**Background**

Schools, clubs and hobbyists who teach programming with the Arduino Uno want a small tracked tank robot that learners can build, drive and repair themselves. It is sold as a loose kit and ready wired, at a low price. We expect to sell 150 a year.

The maker is a small workshop with a mill, a lathe, saws, filament and resin printers, a laser cutter and an electronics bench. Outside firms supply mouldings, sheet metal, castings, circuit boards, standard hardware and hobby electronics.

**Goals**

- Drive ahead, astern and turn on the spot, under its own software or from a phone.
- Carry 0.3 kg of added modules on top.
- Reach at least 0.25 m/s on a level floor with a fresh charge.
- Drive for at least one hour on a charge, and recharge overnight without being opened.
- Show signal lights that can be seen from all round, and tail and reversing lights, all set by the learner's software.
- Let a learner replace a broken piece of track at a desk with hand tools.

**Constraints**

- It must fit a storage space 210 mm long, 180 mm wide and 150 mm high, wires included.
- Ready to drive, without payload, it weighs at most 800 g.
- It works indoors on dry floors, from smooth laminate to short carpet (friction 0.6 to 1.0), and must turn on all of them with the payload.
- It must pass over a cable or door strip 10 mm high without grounding its belly.
- It may stand on a sunny sill, in air of up to 40 °C.
- It carries an Arduino Uno R3, 68.6 × 53.3 mm, with its own mounting holes. The USB socket must stay reachable and free for loading software.
- A jammed track must not overheat motors or wiring.
- Cost matters more than finish: this is a cheap product.

---

**What a turn on carpet asks of the motors**

The hardest duty is a turn on the spot with the payload. I allow 710 g for the robot, so 1.01 kg or 9.9 N stands on two tracks. I fit no road wheels, so the weight rests under the four sprockets, 57.2 mm before or behind the centre and 67 mm to the side, or 88.1 mm from it. To turn, each track must push μ × 9.9 / 2 × 57.2 / 88.1. That is 1.9 N at friction 0.6 and 3.2 N at 1.0.

The cheap motor is the yellow TT gearmotor: 1:48, 200 rpm at 6 V, with 0.08 N m at stall. The sprocket's pitch radius is 27.6 mm.

| Choice | At the brief's limits | Verdict |
|---|---|---|
| One motor a side, idler at the other end | 3.2 N × 27.6 mm = 0.088 N m, over the 0.08 at stall | can't turn on carpet |
| Two motors a side | 0.044 N m each | chosen |
| Moulded rubber belts | 300 a year must pay for a mould; a torn belt is scrap | lost |
| Pinned printed links | no tooling; one link can be replaced | chosen |
| One deck over the motors | lower, but puts the open cells beside the board learners handle | lost |
| Three decks | cells lie covered; the Uno lifts off with its own deck | chosen |

An L298N driver with a side's two motors in parallel leaves each about 0.06 N m at stall with full cells. That still covers 0.044. At 7 V, the least the Uno takes, 0.06 × (7 − 3) / (8.4 − 3) = 0.044 leaves nothing for track friction, so carpet needs a driver that drops less. The motors' steady figure is 0.02, so turns with the payload are for short spells.

**Two motors in line set the length**

The gearmotors lie flat and point inwards. Each reaches 53.2 mm from its shaft, so the axles must be over 106.4 mm apart. The track pitch is 14.3 mm. Seven pitches give 100.1 mm and the motors collide. Eight give 114.4 mm and leave 8 mm between them. Nine would add 7% to the turning torque.

Twelve teeth put the axle 32.5 mm over the floor and the lowest chassis pieces, the heads of the motor brackets, at 13.2 mm. Ten teeth would leave 8.6 mm, under the 10 mm asked. Twelve teeth and two runs of eight pitches make 28 links a side.

**Keeping the track on in a skid**

Each sprocket has two 2 mm toothed discs 12.4 mm apart. The teeth enter two slits in each link and push on its knuckles. A turn drags the links sideways, so the teeth thin to 0.6 mm at the tip and the slits flare from 2.6 to 4.4 mm. A link that arrives 1.7 mm aside is still gathered.

There is no idler or spring. Each axle slides 0.5 mm either way in slots, which takes up or lets out 2 mm of track. Spread over 28 hinges, that covers 0.07 mm of wear at each. After that the worn pins and links are renewed.

Pull hardly loads the links. Two stalled motors give 2 × 0.06 / 0.0276 = 4.3 N, about 0.1 MPa over the 38 mm² round the free end of a pin's hinge.

**Holding an axle that overhangs**

On the driving end the worst axle pull is the lower run's 4.3 N plus the upper run's 2.2 N, or 6.5 N. It acts 17 mm outside the gearbox, which makes 111 N mm. A quarter of the weight, 2.5 N, pushes up there too, and in a skid turn as much again can push sideways at the floor, 32.5 mm below the shaft: 2.5 × (17 + 32.5) = 124 N mm. Square to each other, the two make 166 N mm. The acetal shaft sees 166 / 10.4 = 16 MPa at its flats, against about 60 at yield, but reversed at every half turn of the shaft and with a notch where the flats begin. The load on the outer plain bore is roughly 19 N on 5.4 × 1.2 mm, or 3 MPa. Its wear and the shaft's fatigue need testing.

The floor's push also tries to lift the gearbox's outer side. A T-shaped bracket outside each gearbox hooks under the bottom deck and stops that. A bridge between each axle's two gearboxes ties them to the deck and holds the nuts. Two M3 × 30 screws clamp bracket, gearbox and bridge together. The whole axle slides as one when the track is set.

**Why both storeys are 30 mm**

Below, the gearbox is 22.5 mm high and the leads pass over it. Above, the driver stands 28.6 mm high on its spacers, which leaves 1.4 mm. The top deck stops just over the rear of the driver's heat sink, so nearly all of the sink stands in open air.

Deck strength isn't critical: 3 N in the middle of the top deck, over a 91 mm span, gives 68 N mm and 0.5 MPa, of about 60 that acrylic bears.

**Room for modules, and beacons that show above them**

The Uno leaves just the margins of the top deck, and on a plain deck nothing would hold a module there. A slot at each corner takes M3 screws up to 12 mm apart. A module may overhang the track, whose links run 22 mm below the deck's upper face. Between Uno, beacons and wires there is room for 50 × 50 mm at each rear corner and 40 × 40 mm at each front one. The weight should be shared between front and rear, so that neither axle carries it alone.

A module beside a beacon would hide a cap of 21 mm. The caps therefore stand 55 mm over the deck, or 142 mm over the floor. Each LED stays in the deck, 4.6 mm proud of it, and shines up its cap in a 20° beam. The beam's edge meets the wall 5.5 / tan 10° = 31 mm over the lens, or 36 mm over the deck, so the beam lights the top 19 mm. Modules may thus be 35 mm high, spacers included.

**Pieces, materials and processes**

At 150 robots a year nothing here pays for a mould except perhaps the link, at 8,400 a year. That is the first piece to reconsider if sales grow.

| Pieces | Material | Process | What it asks of the shape |
|---|---|---|---|
| Three decks, two panels, four brackets | 3 mm black acrylic | laser | flat outlines, tabs and slots |
| Four lower posts, post frame | PETG | printed | pilot holes for tapping screws |
| Two motor bridges | PETG | printed on the side | beam and cheeks bend along the layers |
| Four outer and four inner sprocket halves | PETG | printed on their discs | split between the discs, so neither hangs in air |
| 56 track links | PETG | printed, eyes drilled and reamed | flat inner face on the bed |
| 56 track pins | acetal rod, 3 mm | sawn, tumbled | plain |
| Two beacon caps | natural PETG | printed | thin wall, conical roof |
| Fuse board | FR4 | bought-in board | keyed plugs |

PETG keeps more stiffness than PLA on a warm sill. Acrylic is cheap and cuts cleanly, but a hard drop can crack it.

**Power, signals and wires**

Two protected 18650 cells of 2,600 mAh in series feed every load but their own balancer through a rocker switch. The balancer draws an estimated 1.5 mA at most, which would empty stored cells in about ten weeks, so the fuse board must yet be made to disconnect it when no charger is plugged in. Switch and charging socket face the rear in a wall on the post frame. A fuse board in the lower bay guards the motors, the controller and the charging line. It switches the rear lamps and reports cell voltage and motor current to the Uno.

An HC-06 module takes commands from an Android phone. iPhones don't support its serial Bluetooth, so the buyer must be asked whether a BLE module is needed. Its data goes to D2, so USB stays free. Motor leads rise through two windows beside the driver, and most other leads through one slot beside the cells. No wire crosses a moving joint.

**Building and mending it**

1. Screw the bridges to the bottom deck, then fit gearmotors and brackets.
2. Add fuse board, lower posts and panels.
3. Fit post frame, cell holder, driver and receiver to the middle deck, and screw it down.
4. Fit switch and cells, then sprockets.
5. Close the tracks with their last pins. Set 3 to 5 mm of sag in the top runs.
6. Fit the top deck with Uno and beacons, and plug in the jumpers.

A 2.5 mm punch drives out any track pin once it stands at the front or rear of the track, clear of the chassis. Renewing the cells means unplugging the Uno's leads to the lower decks and lifting the top deck, which has four screws.

**Check against the brief**

| Target | Verdict |
|---|---|
| 210 × 180 × 150 mm | met: about 184 × 159 × 142 with wires; 179 long over the tracks |
| 800 g | met by estimate: 710 g, to be weighed |
| 10 mm under the belly | met: 13.2 mm |
| 0.25 m/s, fresh charge | to be tested: 0.57 m/s unloaded (200 rpm × 172 mm a turn), about 0.38 at 0.02 N m |
| Turn with payload, friction 0.6 to 1.0 | missed at friction 1.0 with cells near 7 V, until the driver is changed. Otherwise to be tested: 0.027 to 0.044 N m a motor plus track friction, of 0.06 with full cells; short spells, as the motors' fuse holds only 1.5 A |
| 0.3 kg on top | met: the deck is strong enough, and slots at its corners hold modules of up to 50 × 50 mm behind and 40 × 40 mm in front, 35 mm high |
| One hour's driving | to be tested: 2.6 Ah at an estimated 1.15 A straight ahead gives 2.3 h; frequent turns shorten it, and so does the Uno's need of 7 V |
| Overnight charge, unopened | met by estimate: about 3 h at 1 A |
| Uno fitted, USB free | met: three screws; the fourth hole is too near a header |
| Software and phone control | to be tested with the software, which must stop the tracks if commands cease. iPhones can't control it unless a BLE module is fitted |
| Lights | met for sight: two beacons, two tail and two reversing lamps; the beacons' lit tops show above modules up to 35 mm high. How bright they look by day is to be tested |
| Track repair with hand tools | met: two pins, driven out with a punch, free any link |
| 40 °C on a sill | to be tested in the sun, where black decks run hotter than the air. Lithium cells mustn't usually be charged above 45 °C, so the charging line needs a temperature cut-off |
| Jammed track | both sides: to be tested, since a stall's 3 A is barely over the fuse's 2.8 A and a low battery gives less. One side: missed by the fuse, which may hold 1.5 A, so the software must stop it. Learners rewrite that software and a stalled motor can overheat, so before release each side's motors need a timed current cut-off that works without it. Its current and delay have to be found by test, and it may cut long turns on carpet short |
| Low cost | not costed; parts and labour must be priced before release |

The model doesn't yet have the balancer's disconnection, nor the timed current cut-offs, the charging cut-off and the better driver that the table asks for. The other weak spots are my own trades for price. The tracks have no springing or road wheels, and the driver wastes about 2 V, or 3 V at stall.

design.py (build123d, millimetres) builds the pieces and their assembly, and ends with product, the parts list, where each made piece names the folder of its shop programs. Its other words: bodies: what moves as one, the first standing still; joins: how the copies of a body hold; joints: a tree, each at 0 in the pose drawn; loops: pins that close a linkage; couples: gears, screws, belts and cables; rolls: how it runs on the floor; cables: drawn only; order: each copy with the way it comes from, and how far; show: about six seconds of the product at work; along: threaded on before the wire is fixed; carries: the load of its use; yearly: how many are made in a year; spec: the ratings, loads, sizes and flows of such a product; drives: what moves each axis; tools: tool points with their payload. Part 1 of 2:

FILE: design.py
"""4WD: a skid-steered robot with three acrylic decks, four TT gearmotors and two printed link tracks.

x runs across the robot, the slotted front faces -y, and the right track lies at -x.
"""

import math

from build123d import *


# ---- Track
PITCH = 14.3
TEETH = 12
RUN = 8  # pitches between the axles
LINKS = 2 * RUN + TEETH
STEP = 360 / TEETH
NOSE_LINK = TEETH // 4  # links from a sprocket's top to its nose
TRACK_X = 67
TRACK_W = 25
KNUCKLE_R = 3.2
LINK_BACK = 3  # flat inner face, under the hinge line
TREAD = 5.8  # tread face, over the hinge line
MID_KNUCKLE_W = 5.2
LUG_W = 3
LUG_L = 3.5
LUG_RAMP = 25  # degrees, from the lug's round up to the tread
LINK_PLAY = 0.3
POCKET = KNUCKLE_R + 0.5  # room for the neighbour's knuckle, from the hinge line
APEX_W = 2.4
APEX_Y = 14.8
VALLEY_Y = 6
NOTCH_W = 4.4  # mouth of the notch under each apex
NOTCH_SLIT = 1.4
NOTCH_Y = 8.5
BEND_BACK, BEND_IN = 30, 90  # a free hinge, in degrees, short of where its links meet
PIN_D = 3
PIN_TIGHT = 2.95  # reamed; the lugs and the middle knuckle grip the pin
PIN_FREE = 3.2  # drilled
FREE_EYE_Y = PITCH - (PIN_FREE - PIN_D) / 2  # set in by its play, so that a pulled track has the sprocket's pitch
LEAD_IN = 0.4

# ---- Sprocket
PITCH_R = PITCH / 2 / math.sin(math.pi / TEETH)
DISC_X = 6.2  # each disc's middle from the track's middle
DISC_T = 2
SLIT_W = DISC_T + 0.6
SLIT_MOUTH, SLIT_FLARE = 4.4, 2.4  # with the bevelled teeth it gathers a link that arrives 1.7 aside
TOOTH_R = 3.7
TOOTH_CHAMFER = 0.6  # on the face that lies on the print bed
TOOTH_TAPER, TOOTH_TAPER_L = 0.8, 3.5  # on the other face
SEAT_R = KNUCKLE_R + 0.4
ROOT_R = PITCH_R - KNUCKLE_R - 0.1  # the loop's only slack: 0.6 of its 400
SEAT = Vector(ROOT_R + SEAT_R, 0).rotate(Axis.Z, STEP / 2)
CROWN_R = SEAT.X - math.sqrt((TOOTH_R + SEAT_R) ** 2 - SEAT.Y**2)  # centre of a tooth's round
TIP_R = CROWN_R + TOOTH_R
PETAL_IN = 12.5
PETAL_OUT = 22.5
SPOKE_W = 2.2
DRUM_D = 24
DRUM_L = 2 * DISC_X - DISC_T
SPIGOT_D, SPIGOT_H = 8, 1
PEG_D, PEG_H, PEG_TAPER, PEG_PLAY = 3.2, 1.6, 10, 0.1  # two cones keep the rows of teeth within 0.2 of each other
PEG_R, PEG_ANGLE = 9.2, 60  # between the screws
HUB_D = 11
HUB_SCREW_R = 8.6
HUB_SCREWS = 3
SOCKET_PLAY = 0.2
BOSS_R, BOSS_W, BOSS_H = 9.8, 8.8, 7  # for the set screw and its nut
SET_SCREW_Z, SET_SCREW_L, SET_NUT_R = 5.7, 8, 3.1

# ---- TT gearmotor 1:48; its own z is the output shaft, and the motor lies at -x
BOX_NOSE, BOX_TAIL = 11.3, -25.7
BOX_H, BOX_W = 22.5, 18.8
BOX_WALL = 1.2
BOX_LUG = 14.3
BOX_BOLT_X, BOX_BOLT_GAP = 20.5, 17.5
CASE_SCREW_X, CASE_SCREW_Y = -23.2, 5
CRADLE_END = -36.7
CAN_D, CAN_FLAT = 20, 15
CAN_END, CAP_END, MOTOR_END = -46, -50.7, -52.4
MOTOR_TAB = (-48.5, 5.5, -9)
SHAFT_D, SHAFT_FLAT, SHAFT_OUT = 5.4, 3.7, 9
MODULE = 0.5
STAGES = [(8, 24), (9, 36), (15, 30), (15, 30)]  # pinion and wheel of each mesh
GEAR_PIN_X = -MODULE * sum(STAGES[-1]) / 2
GEAR_PIN_D = 2
BOX_PEG_D, BOX_PEG_H = 4, 2  # over the gear pin

# ---- Chassis
SHEET = 3
DECK_L, DECK_W, DECK_R = 154, 102, 8
WAIST_L, WAIST_W = 96, 105  # the bottom deck is wider at the motor brackets
TOP_L, TOP_Y, TOP_R = 105, 24, 10
STOREY = 30
POST_AF = 7
LOW_POST_X, LOW_POST_Y = 30, 72.5
HIGH_POST_X, HIGH_POST_YS = 43.5, (-22, 69)
RAIL_W, RAIL_H, RAIL_Y = 6, 5, 65
PANEL_W, PANEL_Y = 46, 71.5
TAB_W, TAB_X = 8, 19
SLOT_PLAY = 0.3
VENT_L, VENT_W, VENT_PITCH, VENT_Z = 30, 2.2, 4, 17
VENTS = 3
LAMP_X, TAIL_LAMP_Z, REVERSE_LAMP_Z = 14.5, 10, 20
BRACKET_W, BRACKET_H = 12, 25
BRACKET_HEAD_W, BRACKET_HEAD_H = 18, 5
BRACKET_X = 51.5
BRIDGE_W, BRIDGE_H, BRIDGE_SCREW_X = 10, 11, 14
CHEEK_T, CHEEK_H, KEEL_H, NUT_WALL = 8.5, 24.5, 2.6, 2
EAR_T, EAR_R = 3, 4  # round the gearbox's peg
TAKE_UP = 0.5  # each axle slides so far either way, which takes up or lets out 2 of track
WINDOW_X, WINDOW_Y, WINDOW_W, WINDOW_L = 41, -41, 10, 19  # for the motor leads
WIRE_SLOT_AT, WIRE_SLOT_L, WIRE_SLOT_W = (16.5, 29), 23, 10
CLEAR_D = 3.4
BRACKET_HOLE = 3.6  # takes up the deck's thickness, so that the head is set hard against it
LEAD_HOLE_AT, LEAD_HOLE = (32, -8), 6  # for each beacon's leads
FIXING_X, FIXING_YS, FIXING_L = 45, (-8, 51), 12  # slots in the top deck's corners, to fix modules by
PILOT_D, PILOT_L = 2.3, 11.5  # for 2.9 tapping screws
LED_HOLE = 5.2
NUT_AF, NUT_H, NUT_HEX_H = 5.5, 4, 2.4  # ISO 10511 M3

AXLE_Y = RUN * PITCH / 2
AXLE_Z = PITCH_R * math.cos(math.pi / TEETH) + TREAD
MOTOR_X = BRACKET_X - SHEET / 2 - BOX_W / 2
BRACKET_Y = AXLE_Y - BOX_BOLT_X
CHEEK_X = MOTOR_X - BOX_W / 2  # the gearboxes' inner faces
HUB_L = TRACK_X - DISC_X - DISC_T / 2 - (MOTOR_X + BOX_W / 2 + 1)
BAY_Z = AXLE_Z - BOX_H / 2  # upper face of the bottom deck
BOTTOM_Z = BAY_Z - SHEET
MIDDLE_Z = BAY_Z + STOREY
MIDDLE_TOP = MIDDLE_Z + SHEET
TOP_Z = MIDDLE_TOP + STOREY
ROOF_Z = TOP_Z + SHEET

# ---- Electrics, which the wired robot adds to the bare chassis
PCB_T = 1.6
SPACER_H = 3
HEADER = 2.54
PLUG_H = 14
TAIL_L = 1.8  # a header's pins, under its board
UNO_L, UNO_W = 68.6, 53.3  # Arduino Uno R3 outline
UNO_Y = 50  # its socket edge
UNO_HOLES = [(14, 2.5), (66.1, 7.6), (66.1, 35.6)]  # Uno R3 holes; the fourth lies too near a header for a screw
UNO_SPARE_HOLE = (15.3, 50.8)
UNO_HEADERS = {"D0": (63.5, 50.8, 8), "D8": (41.66, 50.8, 10), "VIN": (45.72, 2.54, 8), "A5": (63.5, 2.54, 6)}  # Uno R3 headers: first pin, ways
UNO_SOCKET_H = 8.5
UNO_CHIPS = [(44, 25), (19, 33)]  # processor, USB bridge
JACK_Y, JACK_Z, JACK_OUT = 7.8, 6.5, 1.8
DC_PLUG_L = 30
DRIVER_W, DRIVER_HOLES = 43, 37  # L298N module
DRIVER_Y = -48.5
DRIVER_PIN_X, DRIVER_PIN_Y = 1.7, -19  # first of ENA, IN1 to IN4, ENB
TERMINAL_PITCH, TERMINAL_D, TERMINAL_H, TERMINAL_Z = 5, 7.5, 10, 3.5
SUPPLY_TERMINAL_X, MOTOR_TERMINAL_Y = -7.6, -7.5
RECEIVER_L, RECEIVER_W = 37.5, 16  # HC-06 carrier board
RADIO_L, RADIO_W, RADIO_T = 27, 13, 0.8  # the HC-06 itself, with its aerial at the carrier's far end
RECEIVER_AT = (HIGH_POST_X - RAIL_W / 2 - RECEIVER_W / 2, -20)  # its header's end; it is laid against the left rail, away from the cells
TAPE_L, TAPE_W, TAPE_T = 25, 15, 1
HOLDER_L, HOLDER_W, HOLDER_H, HOLDER_FLOOR, HOLDER_SIDE = 77, 41, 20, 3, 16  # 2 x 18650 holder
HOLDER_END, EYELET_RECESS = 1.5, 0.5
HOLDER_SCREW_Z = 2  # the screws' heads lie below the cells
HOLDER_AT = (-17, 20)
HOLDER_HOLES = [(-18, -10), (18, 10)]
CELL_D, CELL_L, CELL_PITCH = 18.4, 69, 20  # 18650, 4 longer for its protection board
BAY_D = 18.8  # takes the largest 18650, 18.6
CELL_Z = HOLDER_FLOOR + CELL_D / 2
WALL_T, WALL_H, WALL_X = 2.4, 19, 2.5  # on the rear rail, for the switch and the charging socket
WALL_Y = HIGH_POST_YS[1] - POST_AF / 2  # its outer face
SWITCH_AT, SWITCH_HOLE, SWITCH_RIM = (27.5, 17), 20, 2.8  # across and over the middle deck; a round rocker's standard hole
SWITCH_DEPTH, SWITCH_TAB_L, SWITCH_TAB_Y = 14, 8, 3.5
SWITCH_KEY_W, SWITCH_KEY_H = 2, 0.7
CHARGE_AT = (9.5, 12)
CHARGE_NECK, CHARGE_FLATS, CHARGE_L, CHARGE_PLAY = 8, 7.3, 12, 0.2  # 3.5 x 1.35 panel socket, M8 x 0.75
CHARGE_FLANGE_D, CHARGE_FLANGE_H, CHARGE_DEEP = 10.2, 1.5, 9
CHARGE_NUT_AF, CHARGE_NUT_H = 10, 2
CHARGE_TAG_Y, CHARGE_TAG_L = 2.6, 5
BEACON_X, BEACON_Y = 40, 21
BEACON_D, BEACON_TOP_D, BEACON_H, BEACON_WALL = 15, 12.5, 55, 1.2  # its top shows above modules 35 high
BEACON_FLANGE_T, BEACON_SCREWS = 3, 26
LED_LEG, LED_LEG_X, LED_FLANGE = 4, 1.27, 1
FUSE_BOARD_W, FUSE_BOARD_L, FUSE_BOARD_R = 46, 60, 2
FUSE_BOARD_HOLES = [(x, y) for x in (-19, 19) for y in (-26, 26)]
SOCKETS = {"J1": (-17, 17, 3.96), "J2": (-17, -17, 3), "J3": (6.5, -17, 2.5),
           "J4": (-5.7, 4, 2), "J5": (-6, 24, 2.5), "J6": (8, 18, 2.5)}  # pin 1 and pitch

# ---- Places
CORNERS = [(side, end) for side in (-1, 1) for end in (-1, 1)]
AXLES = ["right front", "right rear", "left front", "left rear"]
LOW_POSTS = [(side * LOW_POST_X, end * LOW_POST_Y) for side, end in CORNERS]
HIGH_POSTS = [(side * HIGH_POST_X, y) for side in (-1, 1) for y in HIGH_POST_YS]
BEACONS = [(side * BEACON_X, BEACON_Y) for side in (-1, 1)]
BEACON_HOLES = [(x, y + way * BEACON_SCREWS / 2) for x, y in BEACONS for way in (-1, 1)]
LEAD_HOLES = [(side * LEAD_HOLE_AT[0], LEAD_HOLE_AT[1]) for side in (-1, 1)]
DRIVER_SCREWS = [(side * DRIVER_HOLES / 2, DRIVER_Y + DRIVER_HOLES / 2) for side in (-1, 1)]  # at the heat sink; its front stands on the terminals' pins
BRIDGE_SCREWS = [(side * BRIDGE_SCREW_X, end * BRACKET_Y) for side, end in CORNERS]
BRIDGES = [Location((0, end * BRACKET_Y, BAY_Z), (0, 0, 90 - 90 * end)) for end in (-1, 1)]
MOTORS = [Location(Plane((side * MOTOR_X, end * AXLE_Y, AXLE_Z), (0, end, 0), (side, 0, 0))) for side, end in CORNERS]
UNO = Location((-UNO_W / 2, UNO_Y, ROOF_Z + SPACER_H), (0, 0, -90))
DRIVER = Location((0, DRIVER_Y, MIDDLE_TOP + SPACER_H))
RECEIVER = Location((*RECEIVER_AT, MIDDLE_TOP + TAPE_T), (0, 0, 90))
HOLDER = Location((*HOLDER_AT, MIDDLE_TOP), (0, 0, 90))
FUSE_BOARD = Location((0, 0, BAY_Z + SPACER_H))
SWITCH, CHARGE = (Location((x, WALL_Y, MIDDLE_TOP + z), (-90, 0, 0)) for x, z in (SWITCH_AT, CHARGE_AT))
FLIP = Rot(180, 0, 0)
UP = (Align.CENTER, Align.CENTER, Align.MIN)
DOWN = (Align.CENTER, Align.CENTER, Align.MAX)


def spot(place, x, y, z=0):
    return (place * Pos(x, y, z)).position


UNO_SCREWS = [tuple(spot(UNO, *hole))[:2] for hole in UNO_HOLES]
HOLDER_SCREWS = [tuple(spot(HOLDER, *hole))[:2] for hole in HOLDER_HOLES]


def uno_pin(header, way):
    x, y, _ = UNO_HEADERS[header]
    return Pos(x - way * HEADER, y, PCB_T + UNO_SOCKET_H)


UNO_PINS = {
    **{f"D{n}": uno_pin("D0", n) for n in (4, 5, 6, 7)},
    **{f"D{n}": uno_pin("D8", n - 8) for n in (8, 9, 13)},
    "GND1": uno_pin("D8", 6), "GND2": uno_pin("VIN", 1), "GND3": uno_pin("VIN", 2),
    **{f"A{n}": uno_pin("A5", 5 - n) for n in (0, 1, 2)},
    "5V": uno_pin("VIN", 3), "D2": uno_pin("D0", 2),
}
DRIVER_INPUTS = [Pos(DRIVER_PIN_X + n * HEADER, DRIVER_PIN_Y, PCB_T + HEADER) for n in (1, 2, 3, 4)]
RECEIVER_PINS = [Location((0, (1.5 - n) * HEADER, PCB_T + HEADER / 2), (0, -90, 0)) for n in range(4)]  # VCC, GND, TXD, RXD
RECEIVER_PLUGS = [RECEIVER * pin for pin in RECEIVER_PINS[:3]]


def hinge_line(n):
    """Where pin n of a track lies. Pins 0 and 1 carry the foremost link; the count runs down, and back along the floor."""
    half, n = divmod((n + NOSE_LINK) % LINKS, LINKS // 2)
    if n <= TEETH // 2:
        angle = math.radians((n - 0.5) * STEP)
        y, z = -AXLE_Y - PITCH_R * math.sin(angle), PITCH_R * math.cos(angle)
    else:
        y, z = -AXLE_Y + (n - TEETH // 2 - 0.5) * PITCH, TREAD - AXLE_Z
    way = -1 if half else 1
    return Vector(0, way * y, AXLE_Z + way * z)


def bend(n):
    """The angle of the track at pin n: straight on the runs, one tooth's step on the sprockets."""
    return STEP * (1 <= (n + NOSE_LINK) % (LINKS // 2) <= TEETH // 2)


def link_place(side, n):
    along = hinge_line(n + 1) - hinge_line(n)
    return Location(Plane(hinge_line(n) + Vector(side * TRACK_X, 0, 0), (-1, 0, 0), Vector(-1, 0, 0).cross(along)))


LINK_PLACES = [link_place(side, n) for side in (-1, 1) for n in range(LINKS)]


# ======== Laser-cut acrylic


def outline_bottom_deck():
    with BuildSketch() as deck:
        RectangleRounded(DECK_W, DECK_L, DECK_R)
        RectangleRounded(WAIST_W, WAIST_L, 1.5)
        with Locations(*LOW_POSTS, *FUSE_BOARD_HOLES):
            Circle(CLEAR_D / 2, mode=Mode.SUBTRACT)
        with GridLocations(2 * TAB_X, 2 * PANEL_Y, 2, 2):
            Rectangle(TAB_W + SLOT_PLAY, SHEET + SLOT_PLAY, mode=Mode.SUBTRACT)
        with GridLocations(2 * BRACKET_X, 2 * BRACKET_Y, 2, 2):  # open notches for the brackets
            Rectangle(SHEET + SLOT_PLAY, BRACKET_W + SLOT_PLAY + 2 * TAKE_UP, mode=Mode.SUBTRACT)
        with GridLocations(2 * CHEEK_X - CHEEK_T, 2 * BRACKET_Y, 2, 2):  # guides for the bridges' keels
            RectangleRounded(CHEEK_T + SLOT_PLAY, BRIDGE_W + SLOT_PLAY + 2 * TAKE_UP, 0.5, mode=Mode.SUBTRACT)
        with Locations(*BRIDGE_SCREWS):  # slots that set the tracks' tension
            SlotCenterToCenter(2 * TAKE_UP, CLEAR_D, rotation=90, mode=Mode.SUBTRACT)
    return deck.sketch


def outline_middle_deck():
    with BuildSketch() as deck:
        RectangleRounded(DECK_W, DECK_L, DECK_R)
        with Locations(*LOW_POSTS, *HIGH_POSTS):
            Circle(CLEAR_D / 2, mode=Mode.SUBTRACT)
        with Locations(*DRIVER_SCREWS, *HOLDER_SCREWS):
            Circle(CLEAR_D / 2, mode=Mode.SUBTRACT)
        with GridLocations(2 * TAB_X, 2 * PANEL_Y, 2, 2):
            Rectangle(TAB_W + SLOT_PLAY, SHEET + SLOT_PLAY, mode=Mode.SUBTRACT)
        with Locations((-WINDOW_X, WINDOW_Y), (WINDOW_X, WINDOW_Y)):
            RectangleRounded(WINDOW_W, WINDOW_L, 1.5, mode=Mode.SUBTRACT)
        with Locations(WIRE_SLOT_AT):
            SlotOverall(WIRE_SLOT_L, WIRE_SLOT_W, mode=Mode.SUBTRACT)
    return deck.sketch


def outline_top_deck():
    with BuildSketch() as deck:
        with Locations((0, TOP_Y)):
            RectangleRounded(DECK_W, TOP_L, TOP_R)
        with Locations(*HIGH_POSTS):
            Circle(CLEAR_D / 2, mode=Mode.SUBTRACT)
        with Locations(*UNO_SCREWS, *BEACON_HOLES):
            Circle(CLEAR_D / 2, mode=Mode.SUBTRACT)
        with Locations(*BEACONS):
            Circle(LED_HOLE / 2, mode=Mode.SUBTRACT)
        with Locations(*LEAD_HOLES):
            Circle(LEAD_HOLE / 2, mode=Mode.SUBTRACT)
        with Locations(*[(side * FIXING_X, y) for side in (-1, 1) for y in FIXING_YS]):
            SlotCenterToCenter(FIXING_L, CLEAR_D, rotation=90, mode=Mode.SUBTRACT)
    return deck.sketch


def outline_panel():
    with BuildSketch() as panel:
        Rectangle(PANEL_W, STOREY - SLOT_PLAY, align=(Align.CENTER, Align.MIN))  # the posts alone set the decks' distance
        with Locations((0, STOREY / 2)), GridLocations(2 * TAB_X, 0, 2, 1):  # tabs, flush in both decks
            Rectangle(TAB_W, STOREY + 2 * SHEET)
    return panel.sketch


def outline_front_panel():
    blank = outline_panel()
    with BuildSketch() as panel:
        add(blank)
        with Locations((0, VENT_Z)), GridLocations(0, VENT_PITCH, 1, VENTS):
            SlotOverall(VENT_L, VENT_W, mode=Mode.SUBTRACT)
    return panel.sketch


def outline_rear_panel():
    blank = outline_panel()
    with BuildSketch() as panel:
        add(blank)
        with Locations((0, TAIL_LAMP_Z), (0, REVERSE_LAMP_Z)), GridLocations(2 * LAMP_X, 0, 2, 1):
            Circle(LED_HOLE / 2, mode=Mode.SUBTRACT)
    return panel.sketch


def outline_motor_bracket():
    """A T whose head bears under the bottom deck; y = 0 is that deck's upper face."""
    with BuildSketch() as bracket:
        with Locations((0, -SHEET)):
            Rectangle(BRACKET_W, BRACKET_H + SHEET, align=(Align.CENTER, Align.MIN))
            Rectangle(BRACKET_HEAD_W, BRACKET_HEAD_H, align=(Align.CENTER, Align.MAX))
        fillet(bracket.vertices().group_by(Axis.Y)[0] + bracket.vertices().group_by(Axis.Y)[-1], 1)
        with Locations((0, BOX_H / 2)), GridLocations(0, BOX_BOLT_GAP, 1, 2):  # TT gearbox fixing
            Circle(BRACKET_HOLE / 2, mode=Mode.SUBTRACT)
    return bracket.sketch


def plate(outline):
    with BuildPart() as sheet:
        extrude(outline, amount=SHEET)
    return sheet.part


def make_bottom_deck():
    return plate(outline_bottom_deck())


def make_middle_deck():
    return plate(outline_middle_deck())


def make_top_deck():
    return plate(outline_top_deck())


def make_front_panel():
    return plate(outline_front_panel())


def make_rear_panel():
    return plate(outline_rear_panel())


def make_motor_bracket():
    return plate(outline_motor_bracket())


# ======== Printed and cut pieces


def make_lower_post():
    with BuildPart() as post:
        with BuildSketch():
            RegularPolygon(POST_AF / 2, 6, major_radius=False)
            Circle(PILOT_D / 2, mode=Mode.SUBTRACT)
        extrude(amount=STOREY)
        chamfer(post.edges().filter_by(GeomType.CIRCLE), 0.4)
    return post.part


def outline_switch_wall():
    r, end = SWITCH_HOLE / 2, HIGH_POST_X + POST_AF / 2 * math.tan(math.pi / 6)
    with BuildSketch() as wall:
        with Locations((end, 0)):  # it ends on the left post's flat, which carries its top
            Rectangle(end - WALL_X, WALL_H, align=(Align.MAX, Align.MIN))
            fillet(wall.vertices().group_by(Axis.Y)[-1].sort_by(Axis.X)[0], 3)
            Rectangle(end - SWITCH_AT[0], SWITCH_AT[1] + r + SWITCH_RIM, align=(Align.MAX, Align.MIN))
        with Locations(SWITCH_AT):
            Circle(r + SWITCH_RIM)
            Circle(r, mode=Mode.SUBTRACT)
            roof, flat = r * math.sqrt(2), r + 0.3  # under the bezel the hole's top is pitched
            Polygon((0, 0), (roof / 2, roof / 2), (roof - flat, flat), (flat - roof, flat), (-roof / 2, roof / 2), align=None, mode=Mode.SUBTRACT)
            Rectangle(SWITCH_KEY_W + SLOT_PLAY, r + SWITCH_KEY_H, align=(Align.CENTER, Align.MAX), mode=Mode.SUBTRACT)
        with Locations(CHARGE_AT):
            add(flatted(CHARGE_NECK + CHARGE_PLAY, CHARGE_FLATS + CHARGE_PLAY), rotation=90, mode=Mode.SUBTRACT)
    return wall.sketch


def make_post_frame():
    """The four upper posts, tied at their feet by a rail along each side and one across the rear."""
    (front, rear), wall = HIGH_POST_YS, outline_switch_wall()
    with BuildPart() as frame:
        with BuildSketch():
            with Locations((0, (front + rear) / 2)), GridLocations(2 * HIGH_POST_X, 0, 2, 1):
                Rectangle(RAIL_W, rear - front)
            with Locations((0, RAIL_Y)):
                Rectangle(2 * HIGH_POST_X, RAIL_W)
        extrude(amount=RAIL_H)
        with BuildSketch():
            with Locations(*HIGH_POSTS):
                RegularPolygon(POST_AF / 2, 6, major_radius=False)
        extrude(amount=STOREY)
        with Locations(*HIGH_POSTS):
            Hole(PILOT_D / 2)
        chamfer(frame.edges().filter_by(GeomType.CIRCLE), 0.4)
        extrude(Plane.XZ.offset(-WALL_Y) * wall, amount=WALL_T)
    return frame.part


def make_motor_bridge():
    # Ties an axle's two gearboxes to each other and to the deck, and holds their nuts; the axle lies toward +y
    peg_y, flat = BOX_BOLT_X + GEAR_PIN_X, (NUT_AF + SLOT_PLAY) / 2
    corner = flat / math.cos(math.pi / 6)
    with BuildPart() as bridge:
        with BuildSketch(Plane.XZ) as section:
            Rectangle(CHEEK_X, BRIDGE_H, align=(Align.MIN, Align.MIN))
            with Locations((CHEEK_X, -KEEL_H)):
                Rectangle(CHEEK_T, KEEL_H + CHEEK_H, align=(Align.MAX, Align.MIN))
            fillet(section.vertices().filter_by_position(Axis.Y, BRIDGE_H, BRIDGE_H).sort_by(Axis.X)[-1], 3)
        extrude(amount=BRIDGE_W / 2, both=True)
        chamfer(bridge.edges().group_by(Axis.Z)[0], 0.5)
        with BuildSketch(Plane.YZ.offset(CHEEK_X)):  # ear
            with Locations((0, BOX_H / 2)):
                SlotCenterPoint((peg_y / 2, 0), (peg_y, 0), 2 * EAR_R)
        extrude(amount=-EAR_T)
        with Locations(Plane.YZ.offset(CHEEK_X)), Locations((peg_y, BOX_H / 2)):
            CounterSinkHole((BOX_PEG_D + SLOT_PLAY) / 2, BOX_PEG_D / 2 + 0.5, EAR_T, counter_sink_angle=90)
        with BuildSketch(Plane.YZ.offset(CHEEK_X - NUT_WALL)):  # the nuts slide into these pockets, which keep them from turning
            with Locations((0, BOX_H / 2)), GridLocations(0, BOX_BOLT_GAP, 1, 2):
                Polygon((-BRIDGE_W, -flat), (corner / 2, -flat), (corner, 0), (corner / 2, flat), (-BRIDGE_W, flat), align=None)
        extrude(amount=-NUT_H - SLOT_PLAY, mode=Mode.SUBTRACT)
        with Locations(Plane.YZ.offset(CHEEK_X)), Locations((0, BOX_H / 2)), GridLocations(0, BOX_BOLT_GAP, 1, 2):  # TT gearbox fixing
            CounterSinkHole(BRACKET_HOLE / 2, BRACKET_HOLE / 2 + 0.4, CHEEK_T + 1, counter_sink_angle=90)
        with Locations(Pos(BRIDGE_SCREW_X, 0) * FLIP):
            CounterSinkHole(PILOT_D / 2, PILOT_D / 2 + 0.4, counter_sink_angle=90)
        mirror(about=Plane.YZ)
    return bridge.part


def outline_sprocket():
    """Twelve round teeth between the knuckles' seats, with a petal window under each tooth."""
    half = math.pi / TEETH
    tooth = Vector(CROWN_R, 0)
    flank = tooth + (SEAT - tooth).normalized() * TOOTH_R
    root = SEAT.normalized() * ROOT_R
    beside_spoke = lambda x: x * math.tan(half) - SPOKE_W / 2 / math.cos(half)
    with BuildSketch() as petal:
        Polygon((PETAL_IN, -beside_spoke(PETAL_IN)), (PETAL_OUT, -beside_spoke(PETAL_OUT)),
                (PETAL_OUT, beside_spoke(PETAL_OUT)), (PETAL_IN, beside_spoke(PETAL_IN)), align=None)
        fillet(petal.vertices().group_by(Axis.X)[-1], 3.5)
        fillet(petal.vertices().group_by(Axis.X)[0], 0.8)
    with BuildSketch() as disc:
        with BuildLine():
            lower = Vector(flank.X, -flank.Y)
            for n in range(TEETH):
                turned = lambda point, more=0: point.rotate(Axis.Z, (n + more) * STEP)
                ThreePointArc(turned(lower), turned(Vector(TIP_R, 0)), turned(flank))
                ThreePointArc(turned(flank), turned(root), turned(lower, 1))
        make_face()
        with PolarLocations(0, TEETH):
            add(petal.sketch, mode=Mode.SUBTRACT)
    return disc.sketch


def toothed_disc():
    """The teeth are thinned from both faces, so that they find the links' slits in a skid turn."""
    outline = outline_sprocket()
    with BuildPart() as disc:
        extrude(outline, amount=DISC_T)
        chamfer(disc.faces().sort_by(Axis.Z)[0].outer_wire().edges(), TOOTH_CHAMFER)
        with BuildSketch(Plane.XZ):
            Polygon((TIP_R - 2 * TOOTH_TAPER_L, DISC_T + TOOTH_TAPER), (TIP_R + TOOTH_TAPER_L, DISC_T - 2 * TOOTH_TAPER),
                    (TIP_R + TOOTH_TAPER_L, DISC_T + TOOTH_TAPER), align=None)
        revolve(axis=Axis.Z, mode=Mode.SUBTRACT)
    return disc.part


def outline_pegs(d):
    with BuildSketch() as pegs:
        with PolarLocations(PEG_R, 2, -PEG_ANGLE, 2 * PEG_ANGLE, endpoint=True):
            Circle(d / 2)
    return pegs.sketch


def make_outer_sprocket():
    """z = 0 is the closed face that shows."""
    disc, pegs = toothed_disc(), outline_pegs(PEG_D)
    with BuildPart() as half:
        add(disc)
        with Locations((0, 0, DISC_T)):
            Cylinder(DRUM_D / 2, DRUM_L, align=UP)
        with Locations((0, 0, DISC_T + DRUM_L)):
            Cylinder(SPIGOT_D / 2 - 0.1, SPIGOT_H, align=UP)
        chamfer(half.edges().group_by(Axis.Z)[-1], 0.3)
        with Locations((0, 0, DISC_T + DRUM_L)), PolarLocations(HUB_SCREW_R, HUB_SCREWS):
            CounterSinkHole(PILOT_D / 2, PILOT_D / 2 + 0.4, PILOT_L, counter_sink_angle=90)
        extrude(Plane.XY.offset(DISC_T + DRUM_L) * pegs, amount=PEG_H, taper=PEG_TAPER)
    return half.part


def make_inner_sprocket():
    """z = 0 is the face that meets the outer half's drum."""
    disc, peg_holes = toothed_disc(), outline_pegs(PEG_D + PEG_PLAY)
    with BuildPart() as half:
        add(disc)
        extrude(peg_holes, amount=DISC_T, taper=PEG_TAPER, mode=Mode.SUBTRACT)
        with Locations((0, 0, DISC_T)):
            Cylinder(HUB_D / 2, HUB_L, align=UP)
        with BuildSketch(Plane.XY.offset(DISC_T + HUB_L)):  # TT shaft, 5.4 with 3.7 flats
            Circle((SHAFT_D + SOCKET_PLAY) / 2)
            Rectangle(SHAFT_FLAT + SOCKET_PLAY, HUB_D, mode=Mode.INTERSECT)
        extrude(amount=1 - SHAFT_OUT, mode=Mode.SUBTRACT)
        chamfer(half.faces().sort_by(Axis.Z)[-1].edges(), 0.4)
        with BuildSketch(Plane.XY.offset(DISC_T)):  # boss over one flat
            with Locations((-BOSS_R, 0)):
                RectangleRounded(BOSS_R - SHAFT_D / 2 + 0.4, BOSS_W, 0.8, align=(Align.MIN, Align.CENTER))
        extrude(amount=BOSS_H)
        with BuildSketch(Plane.YZ.offset(-SET_NUT_R)):  # the nut drops into this pocket, which keeps it from turning
            with Locations((0, SET_SCREW_Z)):
                RegularPolygon((NUT_AF + SLOT_PLAY) / 2, 6, major_radius=False, rotation=30)
                Rectangle(NUT_AF + SLOT_PLAY, HUB_L, align=(Align.CENTER, Align.MIN))
        extrude(amount=-NUT_H - SLOT_PLAY, mode=Mode.SUBTRACT)
        with BuildSketch(Plane.YZ):
            with Locations((0, SET_SCREW_Z)):
                Circle(CLEAR_D / 2)
        extrude(amount=-BOSS_R, mode=Mode.SUBTRACT)
        Cylinder(SPIGOT_D / 2, SPIGOT_H + 0.2, align=UP, mode=Mode.SUBTRACT)
        with Locations((0, 0, DISC_T)), PolarLocations(HUB_SCREW_R, HUB_SCREWS):
            Hole(CLEAR_D / 2)
    return half.part


def make_track_link():
    """An M in plan: two lugs and a middle knuckle on the pin at y = 0, two knuckles a pitch on. z points to the ground."""
    edge, mid = TRACK_W / 2, MID_KNUCKLE_W / 2
    lug, clear = edge - LUG_W, KNUCKLE_R + 1
    ramp = Vector(-KNUCKLE_R, 0).rotate(Axis.Z, -LUG_RAMP)
    ramp_top = ramp.X + (TREAD - ramp.Y) * math.tan(math.radians(LUG_RAMP))
    slit = [(SLIT_MOUTH / 2, -clear), (SLIT_MOUTH / 2, -LINK_BACK), (SLIT_W / 2, SLIT_FLARE - LINK_BACK), (SLIT_W / 2, LINK_BACK)]
    with BuildPart() as link:
        with BuildSketch(Plane.YZ):  # side outline, with the ramp up to the tread
            with Locations((PITCH / 2, 0)):
                SlotCenterToCenter(PITCH, 2 * KNUCKLE_R)
            Polygon((0, 0), (LUG_L, 0), (LUG_L, TREAD), (ramp_top, TREAD), (ramp.X, ramp.Y), align=None)
            with Locations((0, -LINK_BACK)):
                Rectangle(4 * PITCH, 1, align=(Align.CENTER, Align.MAX), mode=Mode.SUBTRACT)
        extrude(amount=edge)
        with BuildSketch(Plane.XY.offset(KNUCKLE_R - 0.8)):  # the raised chevron
            Polygon((0, 1), (edge, 1), (edge, LUG_L), (DISC_X + APEX_W / 2, APEX_Y), (DISC_X - APEX_W / 2, APEX_Y), (0, VALLEY_Y), align=None)
        extrude(amount=TREAD - KNUCKLE_R + 0.8)
        with BuildSketch(Plane.XY.offset(-clear)):  # plan outline
            Polygon((0, -clear), (mid, -clear), (mid, POCKET), (DISC_X - NOTCH_W / 2, POCKET), (DISC_X - NOTCH_SLIT / 2, NOTCH_Y),
                    (DISC_X - NOTCH_SLIT / 2, PITCH - POCKET), (DISC_X + NOTCH_SLIT / 2, PITCH - POCKET), (DISC_X + NOTCH_SLIT / 2, NOTCH_Y),
                    (DISC_X + NOTCH_W / 2, POCKET), (lug, POCKET), (lug, -clear), (edge, -clear), (edge, LUG_L),
                    (lug - LINK_PLAY, PITCH - POCKET), (lug - LINK_PLAY, PITCH + clear), (mid + LINK_PLAY, PITCH + clear),
                    (mid + LINK_PLAY, PITCH - POCKET), (0, PITCH - POCKET), align=None)
        extrude(amount=clear + TREAD + 1, mode=Mode.INTERSECT)
        with BuildSketch(Plane.XZ.offset(-POCKET)):  # room for a tooth, with a flared mouth and a pitched roof
            Polygon(*[(DISC_X + x, z) for x, z in slit], (DISC_X, LINK_BACK + SLIT_W / 2), *[(DISC_X - x, z) for x, z in slit[::-1]], align=None)
        extrude(amount=2 * POCKET - PITCH, mode=Mode.SUBTRACT)
        with BuildSketch(Plane.YZ.offset(DISC_X)):  # the round that the tooth pushes on, as wide as that mouth
            Polygon((PITCH - POCKET, -clear), (PITCH, -clear), (PITCH, 0), (PITCH - POCKET, 0), align=None)
            with Locations((PITCH, 0)):
                Circle(KNUCKLE_R, mode=Mode.SUBTRACT)
        extrude(amount=SLIT_MOUTH / 2, both=True, mode=Mode.SUBTRACT)
        with BuildSketch(Plane.YZ.offset(DISC_X)):  # the tooth's tip passes here
            Polygon((PITCH - clear, 0), (PITCH - KNUCKLE_R, 0), (PITCH - POCKET, 1.5), (PITCH - clear, 1.5), align=None)
        extrude(amount=SLIT_W / 2, both=True, mode=Mode.SUBTRACT)
        with BuildSketch(Plane.XZ.offset(clear)):  # bevel on the tread's shoulder
            Polygon((edge + 1, TREAD - 3), (edge + 1, TREAD + 1), (edge - 1.5, TREAD + 1), align=None)
        extrude(amount=-PITCH, mode=Mode.SUBTRACT)
        with BuildSketch(Plane.YZ):
            Circle(PIN_TIGHT / 2)
            with Locations((FREE_EYE_Y, 0)):
                Circle(PIN_FREE / 2)
        extrude(amount=edge, mode=Mode.SUBTRACT)
        chamfer([e for e in link.edges().filter_by(GeomType.CIRCLE) if e.is_closed and e.arc_center.X > 1], LEAD_IN)
        mirror(about=Plane.YZ)
    return link.part


def make_track_pin():
    """Plain rod, flush with both lugs. A 2.5 punch drives any one out to open the track."""
    with BuildPart() as pin:
        Cylinder(PIN_D / 2, TRACK_W, rotation=(0, 90, 0))
    return pin.part


def make_beacon_cap():
    # A tall milky cap on an oval flange; the LED at its foot lights its top
    with BuildPart() as cap:
        with BuildSketch():
            waist, ear = BEACON_D / 2 + 1.5, 3.8
            lean = math.asin((waist - ear) / (BEACON_SCREWS / 2))
            c, s = math.cos(lean), math.sin(lean)
            with BuildLine():
                for way in (1, -1):
                    at = lambda x, y: (way * x, way * y)
                    ThreePointArc(at(waist * c, -waist * s), at(waist, 0), at(waist * c, waist * s))
                    Line(at(waist * c, waist * s), at(ear * c, BEACON_SCREWS / 2 + ear * s))
                    ThreePointArc(at(ear * c, BEACON_SCREWS / 2 + ear * s), at(0, BEACON_SCREWS / 2 + ear), at(-ear * c, BEACON_SCREWS / 2 + ear * s))
                    Line(at(-ear * c, BEACON_SCREWS / 2 + ear * s), at(-waist * c, waist * s))
            make_face()
            with GridLocations(0, BEACON_SCREWS, 1, 2):
                Circle(CLEAR_D / 2, mode=Mode.SUBTRACT)
        extrude(amount=BEACON_FLANGE_T)
        Cone(BEACON_D / 2, BEACON_TOP_D / 2, BEACON_H, align=UP)
        fillet(cap.edges().group_by(Axis.Z)[-1], 1.5)
        with BuildSketch(Plane.XZ):  # the room inside ends in a cone that prints without support
            bore = BEACON_TOP_D / 2 - BEACON_WALL
            Polygon((0, 0), (BEACON_D / 2 - BEACON_WALL, 0), (bore + 0.1, BEACON_H - BEACON_WALL - bore), (0, BEACON_H - BEACON_WALL), align=None)
        revolve(axis=Axis.Z, mode=Mode.SUBTRACT)
    return cap.part


def make_fuse_board():
    # Fuses, charging, current and voltage sensing, and lamp drivers
    with BuildPart() as board:
        with BuildSketch():
            RectangleRounded(FUSE_BOARD_W, FUSE_BOARD_L, FUSE_BOARD_R)
            with Locations(*FUSE_BOARD_HOLES):
                Circle(1.6, mode=Mode.SUBTRACT)
        extrude(amount=PCB_T)
    return board.part


# ======== TT gearmotor, bought as a unit


def gear_outline(teeth, turn=0):
    """Involute teeth, each flank drawn as one arc; a tooth points along turn."""
    pitch = MODULE * teeth / 2
    base, tip, root = pitch * math.cos(math.radians(20)), pitch + MODULE, pitch - 1.25 * MODULE
    involute = lambda r: math.tan(a := math.acos(min(base / r, 1))) - a
    half = lambda r: math.degrees((math.pi * MODULE / 2 - 0.1) / (2 * pitch) + involute(pitch) - involute(r))
    foot = max(base, root - 0.1)
    at = lambda r, side: Vector(r, 0).rotate(Axis.Z, side * half(r))
    with BuildSketch() as tooth:
        with BuildLine():
            for side in (-1, 1):
                ThreePointArc(at(foot, side), at((foot + tip) / 2, side), at(tip, side))
            Line(at(tip, -1), at(tip, 1))
            Polyline(at(foot, 1), at(root - 0.3, 1), at(root - 0.3, -1), at(foot, -1))
        make_face()
    with BuildSketch() as gear:
        Circle(root)
        with PolarLocations(0, teeth, turn):
            add(tooth.sketch)
    return gear.sketch


def flatted(d, across):
    with BuildSketch() as section:
        Circle(d / 2)
        Rectangle(across, d, mode=Mode.INTERSECT)
    return section.sketch


def along_motor(x):
    return Plane((x, 0, 0), (0, 0, 1), (1, 0, 0))


def gearbox_half(way):
    """The half of the case on the sprocket's side (1) or the bay's side (-1), with its share of the motor's cradle."""
    face, inside = way * BOX_W / 2, way * (BOX_W / 2 - BOX_WALL)
    bolts = [(-BOX_BOLT_X, y * BOX_BOLT_GAP / 2) for y in (-1, 1)]
    screws = [(CASE_SCREW_X, y * CASE_SCREW_Y) for y in (-1, 1)]
    cradle, room = flatted(CAN_D + 2.2, CAN_FLAT + 2.2), flatted(CAN_D, CAN_FLAT)
    with BuildPart() as half:
        with BuildSketch() as plan:
            with Locations(((BOX_NOSE + BOX_TAIL) / 2, 0)):
                Rectangle(BOX_NOSE - BOX_TAIL, BOX_H)
            fillet(plan.vertices().group_by(Axis.X)[-1], 5)
        extrude(amount=face)
        fillet(half.faces().sort_by(Axis.Z)[-1 if way > 0 else 0].edges(), 1.2)
        with BuildSketch():
            add(offset(plan.sketch, -BOX_WALL, mode=Mode.PRIVATE))
            with Locations(*bolts):
                Circle(2.4, mode=Mode.SUBTRACT)
            with Locations(*screws):
                Circle(2.2, mode=Mode.SUBTRACT)
        extrude(amount=inside, mode=Mode.SUBTRACT)
        extrude(along_motor(BOX_TAIL) * cradle, amount=CRADLE_END - BOX_TAIL)
        extrude(along_motor(BOX_TAIL) * room, amount=CRADLE_END - BOX_TAIL, mode=Mode.SUBTRACT)
        with Locations((CRADLE_END + 4, 0, way * (CAN_FLAT / 2 + 1.7))):  # hook for the strap
            Box(2, 4, 1.6)
        split(bisect_by=Plane.XY, keep=Keep.TOP if way > 0 else Keep.BOTTOM)
        with Locations((BOX_TAIL, 0, 0)):  # seat for the motor's nose
            Cylinder(3.1, 4, rotation=(0, 90, 0), mode=Mode.SUBTRACT)
        if way < 0:
            with Locations((GEAR_PIN_X, 0, face)):  # locating peg
                Cylinder(BOX_PEG_D / 2, BOX_PEG_H, align=DOWN)
            with Locations((0, 0, inside)):  # pillars under the gears
                Cylinder(4, 7, align=UP)
                with Locations((GEAR_PIN_X, 0, 0)):
                    Cylinder(2.2, 3.5, align=UP)
            with BuildSketch():  # nose lug
                with Locations(((BOX_NOSE + BOX_LUG + 1.4) / 2, 0)):
                    RectangleRounded(BOX_LUG + 2.4 - BOX_NOSE + 1, 5, 0.6)
                with Locations((BOX_LUG, 0)):
                    Circle(1.4, mode=Mode.SUBTRACT)
            extrude(amount=-2.8)
            with Locations(*[(x, y, face) for x, y in screws]):
                Cylinder(1.8, 2, align=UP, mode=Mode.SUBTRACT)
        Cylinder(SHAFT_D / 2 + 0.05, BOX_W, mode=Mode.SUBTRACT)
        with Locations((GEAR_PIN_X, 0)):
            Cylinder(GEAR_PIN_D / 2, BOX_W - 1, mode=Mode.SUBTRACT)
        with Locations(*bolts):
            Cylinder(1.55, BOX_W, mode=Mode.SUBTRACT)
        with Locations(*[(x, y, -2) for x, y in screws]):
            Cylinder(1, 15, mode=Mode.SUBTRACT)
    return half.part


def make_gearbox_outer_half():
    return gearbox_half(1)


def make_gearbox_inner_half():
    return gearbox_half(-1)


def make_gearbox_pin_and_screws():
    with BuildPart() as steel:
        with Locations((GEAR_PIN_X, 0)):
            Cylinder(GEAR_PIN_D / 2, BOX_W - 1)
        with Locations(*[(CASE_SCREW_X, y * CASE_SCREW_Y, 2 - BOX_W / 2) for y in (-1, 1)]):
            Cylinder(1, 12, align=UP)
            Cylinder(1.7, 1.4, align=DOWN)
    return steel.part


def make_motor_strap():
    top = CAN_FLAT / 2 + 1.1
    with BuildPart() as strap:
        with BuildSketch(Plane.XZ.offset(-4)) as side:
            with Locations(((CRADLE_END + 7 + MOTOR_END - 0.8) / 2, 0)):
                Rectangle(CRADLE_END + 7 - MOTOR_END + 0.8, 2 * top + 1.6)
            fillet(side.vertices().group_by(Axis.X)[0], 2.8)
            with Locations((MOTOR_END + 15, 0)):
                RectangleRounded(30, 2 * top, 2, mode=Mode.SUBTRACT)
        extrude(amount=8)
        with Locations((CRADLE_END + 4, 0, 0)):
            Box(2, 4.2, BOX_W + 2, mode=Mode.SUBTRACT)
    return strap.part


def make_motor_can():
    """The steel can of a 130 motor, with its two magnets and the nose bush."""
    outside, inside = flatted(CAN_D, CAN_FLAT), flatted(CAN_D - 1.2, CAN_FLAT - 1.2)
    with BuildPart() as can:
        extrude(along_motor(BOX_TAIL) * outside, amount=CAN_END - BOX_TAIL)
        extrude(along_motor(BOX_TAIL - 0.6) * inside, amount=CAN_END - BOX_TAIL, mode=Mode.SUBTRACT)
        with BuildSketch(along_motor(BOX_TAIL - 3)):
            Circle(CAN_D / 2 - 0.5)
            Circle(6.7, mode=Mode.SUBTRACT)
            Rectangle(11, CAN_D, mode=Mode.INTERSECT)
        extrude(amount=-13)
        with Locations(along_motor(BOX_TAIL)):
            Cylinder(3.1, 1.6, align=UP)
            Cylinder(1.03, 4, mode=Mode.SUBTRACT)
    return can.part


def make_motor_brush_cap():
    outside, inside = flatted(CAN_D, CAN_FLAT), flatted(CAN_D - 2.4, CAN_FLAT - 2.4)
    x, y, z = MOTOR_TAB
    with BuildPart() as cap:
        extrude(along_motor(CAN_END) * outside, amount=CAP_END - CAN_END)
        chamfer(cap.faces().sort_by(Axis.X)[0].edges(), 0.8)
        extrude(along_motor(CAN_END) * inside, amount=CAP_END - CAN_END + 1.2, mode=Mode.SUBTRACT)
        with Locations((CAN_END, 0, 0)), GridLocations(0, CAN_D, 1, 2):  # grooves for the can's tabs
            Box(2 * (CAN_END - CAP_END), 1.2, 3, mode=Mode.SUBTRACT)
        with Locations(along_motor(CAP_END)):
            Cylinder(4.5, CAP_END - MOTOR_END, align=DOWN)
            Cylinder(1.03, 2.6, mode=Mode.SUBTRACT)
        with Locations((x, y, z), (x, -y, z)):  # solder tabs
            Box(1.8, 0.4, 2, align=UP)
        with Locations((x + 0.5, 2.2, -7), (x + 0.5, -2.2, -7)):  # leaf brushes
            Box(1.6, 0.3, 9, align=UP)
    return cap.part


def make_motor_rotor():
    """Shaft, three-pole armature, commutator and pinion."""
    teeth, crown = STAGES[0]
    pinion, mesh = gear_outline(teeth, 180 / teeth), GEAR_PIN_X - MODULE * crown / 2
    with BuildPart() as rotor:
        with BuildSketch(along_motor(CAP_END - 1)):
            Circle(1)
        extrude(amount=mesh - CAP_END + 1)
        with BuildSketch(along_motor(BOX_TAIL - 4.5)):
            Circle(6.3)
            with PolarLocations(6, 3):
                Rectangle(4, 1.6, mode=Mode.SUBTRACT)
        extrude(amount=-10)
        with BuildSketch(along_motor(BOX_TAIL - 2)):  # windings
            Circle(4)
        extrude(amount=-15)
        with BuildSketch(along_motor(CAP_END + 1.3)):  # commutator
            Circle(2)
        extrude(amount=4.5)
        extrude(along_motor(mesh + 1.2) * pinion, amount=-5)
    return rotor.part


def make_crown_gear():
    (pinion_teeth, teeth), small = STAGES[0], gear_outline(STAGES[1][0], 180)
    pitch_r, pitch_z = MODULE * teeth / 2, -MODULE * pinion_teeth / 2
    with BuildPart() as tooth:
        with BuildSketch(Plane.YZ.offset(pitch_r - 0.4)):
            Polygon((-0.5, pitch_z - 1.1), (0.5, pitch_z - 1.1), (0.08, pitch_z + 0.4), (-0.08, pitch_z + 0.4), align=None)
        extrude(amount=1)
    with BuildPart() as gear:
        with Locations((0, 0, pitch_z - 1.1)):
            Cylinder(pitch_r + 0.7, 1.5, align=DOWN)
        with PolarLocations(0, teeth):
            add(tooth.part)
        extrude(Plane.XY.offset(pitch_z - 1.1) * small, amount=5.8)
        Cylinder(GEAR_PIN_D / 2 + 0.03, BOX_W, mode=Mode.SUBTRACT)
    return gear.part


def double_gear(wheel, pinion, levels, bore):
    with BuildPart() as gear:
        extrude(Plane.XY.offset(levels[0]) * wheel, amount=levels[1] - levels[0])
        extrude(Plane.XY.offset(levels[1]) * pinion, amount=levels[2] - levels[1])
        Cylinder(bore / 2 + 0.03, BOX_W, mode=Mode.SUBTRACT)
    return gear.part


def make_second_gear():
    """Runs loose on the output shaft."""
    return double_gear(gear_outline(STAGES[1][1]), gear_outline(STAGES[2][0]), (-1.1, 1, 5.2), SHAFT_D)


def make_third_gear():
    """Runs on the pin, over the crown gear."""
    return double_gear(gear_outline(STAGES[2][1]), gear_outline(STAGES[3][0], 180), (2.8, 4.8, 8.1), GEAR_PIN_D)


def make_output_shaft():
    ends, wheel = flatted(SHAFT_D, SHAFT_FLAT), gear_outline(STAGES[3][1])
    with BuildPart() as shaft:
        extrude(Plane.XY.offset(-BOX_W / 2 - SHAFT_OUT) * ends, amount=BOX_W + 2 * SHAFT_OUT)
        chamfer(shaft.faces().filter_by(Plane.XY).edges(), 0.3)
        Cylinder(SHAFT_D / 2, BOX_W + 1)
        extrude(Plane.XY.offset(5.3) * wheel, amount=2.8)
    return shaft.part

# ======== Arduino Uno R3, bought as a unit; its sockets face its own -x


def make_uno_board():
    with BuildPart() as board:
        with BuildSketch():
            Polygon((0, 0), (66, 0), (66, 2.5), (UNO_L, 5.1), (UNO_L, 37.9), (66, 40.4), (66, 51.8), (64.5, UNO_W), (0, UNO_W), align=None)
            with Locations(*UNO_HOLES, UNO_SPARE_HOLE):
                Circle(1.6, mode=Mode.SUBTRACT)
        extrude(amount=PCB_T)
    return board.part


def make_uno_sockets_and_chips():
    with BuildPart() as black:
        with Locations((0, 0, PCB_T)):
            for x, y, ways in UNO_HEADERS.values():
                with Locations((x - (ways - 1) * HEADER / 2, y)):
                    Box(ways * HEADER, HEADER, UNO_SOCKET_H, align=UP)
                    with Locations((0, 0, UNO_SOCKET_H)), GridLocations(HEADER, 0, ways, 1):
                        Box(0.6, 0.6, 6.5, align=DOWN, mode=Mode.SUBTRACT)
            with Locations((1.7 - JACK_OUT, JACK_Y)):  # barrel socket, 5.5 x 2.1
                Box(3.4, 9, 11, align=UP)
            with Locations((5.5, JACK_Y)):
                Box(11, 8.6, JACK_Z, align=UP)
            with Locations((5.5, JACK_Y, JACK_Z)):
                Cylinder(4, 11, rotation=(0, 90, 0))
            with Locations((4.75 - JACK_OUT, JACK_Y, JACK_Z)):
                Cylinder(2.75, 9.5, rotation=(0, 90, 0), mode=Mode.SUBTRACT)
            for x, y, length, width, height in [(*UNO_CHIPS[0], 7, 7, 1.2), (*UNO_CHIPS[1], 4, 10, 1.6), (8, 18, 3.5, 6.5, 1.7), (22, 7.5, 4.3, 2.6, 2), (64.9, 27.9, 5, 7.6, 2.5)]:
                with Locations((x, y)):  # processor, USB bridge, regulator, diode, ICSP header
                    Box(length, width, height, align=UP)
    return black.part


def make_uno_metalwork():
    with BuildPart() as metal:
        with Locations((0, 0, PCB_T)):
            with Locations((1.8, 38.1)):  # USB B socket
                Box(16.2, 12, 10.9, align=UP)
            with Locations((-2.3, 38.1, 5.6)):
                Box(8, 8.5, 7.8, mode=Mode.SUBTRACT)
                Box(8, 5.6, 3.2)
            with Locations((18.5, 13), (25.5, 13)):  # capacitors
                Cylinder(3.15, 5.5, align=UP)
            with Locations((6, 49.3)):  # reset button
                Box(6, 6, 2.5, align=UP)
                Cylinder(1.6, 3.8, align=UP)
            with Locations(UNO_CHIPS[0]), PolarLocations(4, 4):  # the chips' rows of legs
                Box(1, 6, 0.6, align=UP)
            with Locations(UNO_CHIPS[1]), GridLocations(5, 1.27, 2, 8):
                Box(1, 0.4, 0.8, align=UP)
            with Locations((31.5, 33)), GridLocations(0, 2.6, 1, 9):  # lamps and their resistors
                Box(2, 1.25, 0.7, align=UP)
        for x, y, ways in UNO_HEADERS.values():  # solder tails
            with Locations((x - (ways - 1) * HEADER / 2, y)), GridLocations(HEADER, 0, ways, 1):
                Box(0.6, 0.6, TAIL_L, align=DOWN)
        with BuildSketch(Plane.XY.offset(PCB_T)):  # crystals
            with Locations((55, 27), (26, 35)):
                SlotOverall(11, 4.4, rotation=90)
        extrude(amount=3.6)
        with Locations((64.9, 27.9, PCB_T + 2.5)), GridLocations(HEADER, HEADER, 2, 3):
            Box(0.64, 0.64, 6, align=UP)
    return metal.part


# ======== L298N module, bought as a unit; its heat sink stands at +y

TERMINAL_BLOCKS = [  # place with the wire mouths toward its -y, and ways
    (Location((SUPPLY_TERMINAL_X, (TERMINAL_D - DRIVER_W) / 2, PCB_T)), 3),
    (Location(((TERMINAL_D - DRIVER_W) / 2, MOTOR_TERMINAL_Y, PCB_T), (0, 0, -90)), 2),
    (Location(((DRIVER_W - TERMINAL_D) / 2, MOTOR_TERMINAL_Y, PCB_T), (0, 0, 90)), 2),
]


def make_driver_board():
    with BuildPart() as board:
        with BuildSketch():
            RectangleRounded(DRIVER_W, DRIVER_W, 1)
            with GridLocations(DRIVER_HOLES, DRIVER_HOLES, 2, 2):
                Circle(1.6, mode=Mode.SUBTRACT)
        extrude(amount=PCB_T)
    return board.part


def make_driver_sink_and_chips():
    with BuildPart() as black:
        with Locations((0, 0, PCB_T)):
            with Locations((0, 14)):
                Box(23, 15, 24, align=UP)
            with Locations((0, 15.5)), GridLocations(4.4, 0, 5, 1):
                Box(3.4, 12, 24, align=UP, mode=Mode.SUBTRACT)
            with Locations((0, 4.25, 3)):  # L298N
                Box(20, 4.5, 10.7, align=UP)
            with Locations((7, -4)):  # 5 V regulator
                Box(6.5, 6, 2.3, align=UP)
            with Locations((-10.5, -11.6)):  # its link
                Box(2 * HEADER, 2.3, 6, align=UP)
            with Locations((0, 6.5)), GridLocations(34, 3.6, 2, 4):  # flyback diodes
                Box(4.4, 2.6, 2.1, align=UP)
            with Locations((DRIVER_PIN_X + 2.5 * HEADER, DRIVER_PIN_Y)):  # header, with the two enable links
                Box(6 * HEADER - 0.2, HEADER, HEADER, align=UP)
                with Locations((0, HEADER / 2)), GridLocations(5 * HEADER, 0, 2, 1):
                    Box(2.3, 2 * HEADER, 8.5, align=UP)
    return black.part


def make_driver_terminals():
    with BuildPart() as blue:
        for place, ways in TERMINAL_BLOCKS:
            with Locations(place):
                Box(ways * TERMINAL_PITCH, TERMINAL_D, TERMINAL_H, align=UP)
                with Locations(*[Location((0, way * TERMINAL_D / 2, TERMINAL_H - 3.5), (way * 20, 0, 0)) * Pos(0, way, 0) for way in (-1, 1)]):  # sloped shoulders
                    Box(ways * TERMINAL_PITCH, 2, 5, align=UP, mode=Mode.SUBTRACT)
                with GridLocations(TERMINAL_PITCH, 0, ways, 1):
                    with Locations((0, 0, TERMINAL_H)):
                        Cylinder(1.7, 2.5, align=DOWN, mode=Mode.SUBTRACT)
                    with Locations((0, -TERMINAL_D / 2, TERMINAL_Z)):
                        Box(3.2, 5, 3.8, mode=Mode.SUBTRACT)
    return blue.part


def make_driver_metalwork():
    with BuildPart() as metal:
        with Locations((0, 0, PCB_T)):
            with Locations((-7, -5), (6, -11.6)):  # capacitors
                Cylinder(4, 10, align=UP)
            with Locations((0, 5.7, 13.7)):  # the chip's tab and its screw
                Box(20, 1.6, 7, align=UP)
            chamfer(metal.edges().filter_by(Axis.Y).group_by(Axis.Z)[-1], 2)
            with Locations((0, 4, 17.5)):
                Cylinder(2.6, 2, rotation=(90, 0, 0))
                Box(3, 2, 0.7, align=(Align.CENTER, Align.MAX, Align.CENTER), mode=Mode.SUBTRACT)
                Box(0.7, 2, 3, align=(Align.CENTER, Align.MAX, Align.CENTER), mode=Mode.SUBTRACT)
            with Locations((0, 3)), GridLocations(HEADER, 0, 8, 1):
                Box(0.7, 0.5, 3, align=UP)
        with Locations(*DRIVER_INPUTS):
            Box(0.64, 0.64, 6, align=UP)
        with Locations((DRIVER_PIN_X + 2.5 * HEADER, DRIVER_PIN_Y)), GridLocations(HEADER, 0, 6, 1):  # the header's solder tails
            Box(0.64, 0.64, TAIL_L, align=DOWN)
        for place, ways in TERMINAL_BLOCKS:
            with Locations(place), GridLocations(TERMINAL_PITCH, 0, ways, 1):
                with Locations((0, 0, TERMINAL_H - 2.5)):
                    Cylinder(1.6, 1.2, align=UP)
                with Locations((0, 0, TERMINAL_H - 1.3)), PolarLocations(0, 2, angular_range=180):  # cross recess
                    Box(2.6, 0.5, 0.6, align=DOWN, mode=Mode.SUBTRACT)
                with Locations((0, 2.2 - TERMINAL_D / 2, TERMINAL_Z)):
                    Box(3, 0.6, 3.6)
                with Locations((0, 0, -PCB_T)):  # solder pins
                    Cylinder(0.5, SPACER_H, align=DOWN)
    return metal.part


# ======== HC-06 Bluetooth module, bought as a unit; its pins face its own -x


def make_receiver_board():
    with BuildPart() as board:
        Box(RECEIVER_L, RECEIVER_W, PCB_T, align=(Align.MIN, Align.CENTER, Align.MIN))
        with Locations((0, 0, PCB_T)):  # the header's body
            Box(HEADER, len(RECEIVER_PINS) * HEADER, HEADER, align=(Align.MIN, Align.CENTER, Align.MIN))
        with Locations((RECEIVER_L - RADIO_L / 2, 0, PCB_T)):
            Box(RADIO_L, RADIO_W, RADIO_T, align=UP)
            with Locations((-3.5, 0, RADIO_T)), GridLocations(9.5, 0, 2, 1):  # memory and radio chip
                Box(7, 8, 1, align=UP)
    return board.part


def make_receiver_pins():
    with BuildPart() as pins:
        with Locations(*RECEIVER_PINS):
            Box(0.64, 0.64, 6, align=UP)
    return pins.part


def make_receiver_tape():
    with BuildPart() as tape:
        Box(TAPE_L, TAPE_W, TAPE_T, align=DOWN)
    return tape.part
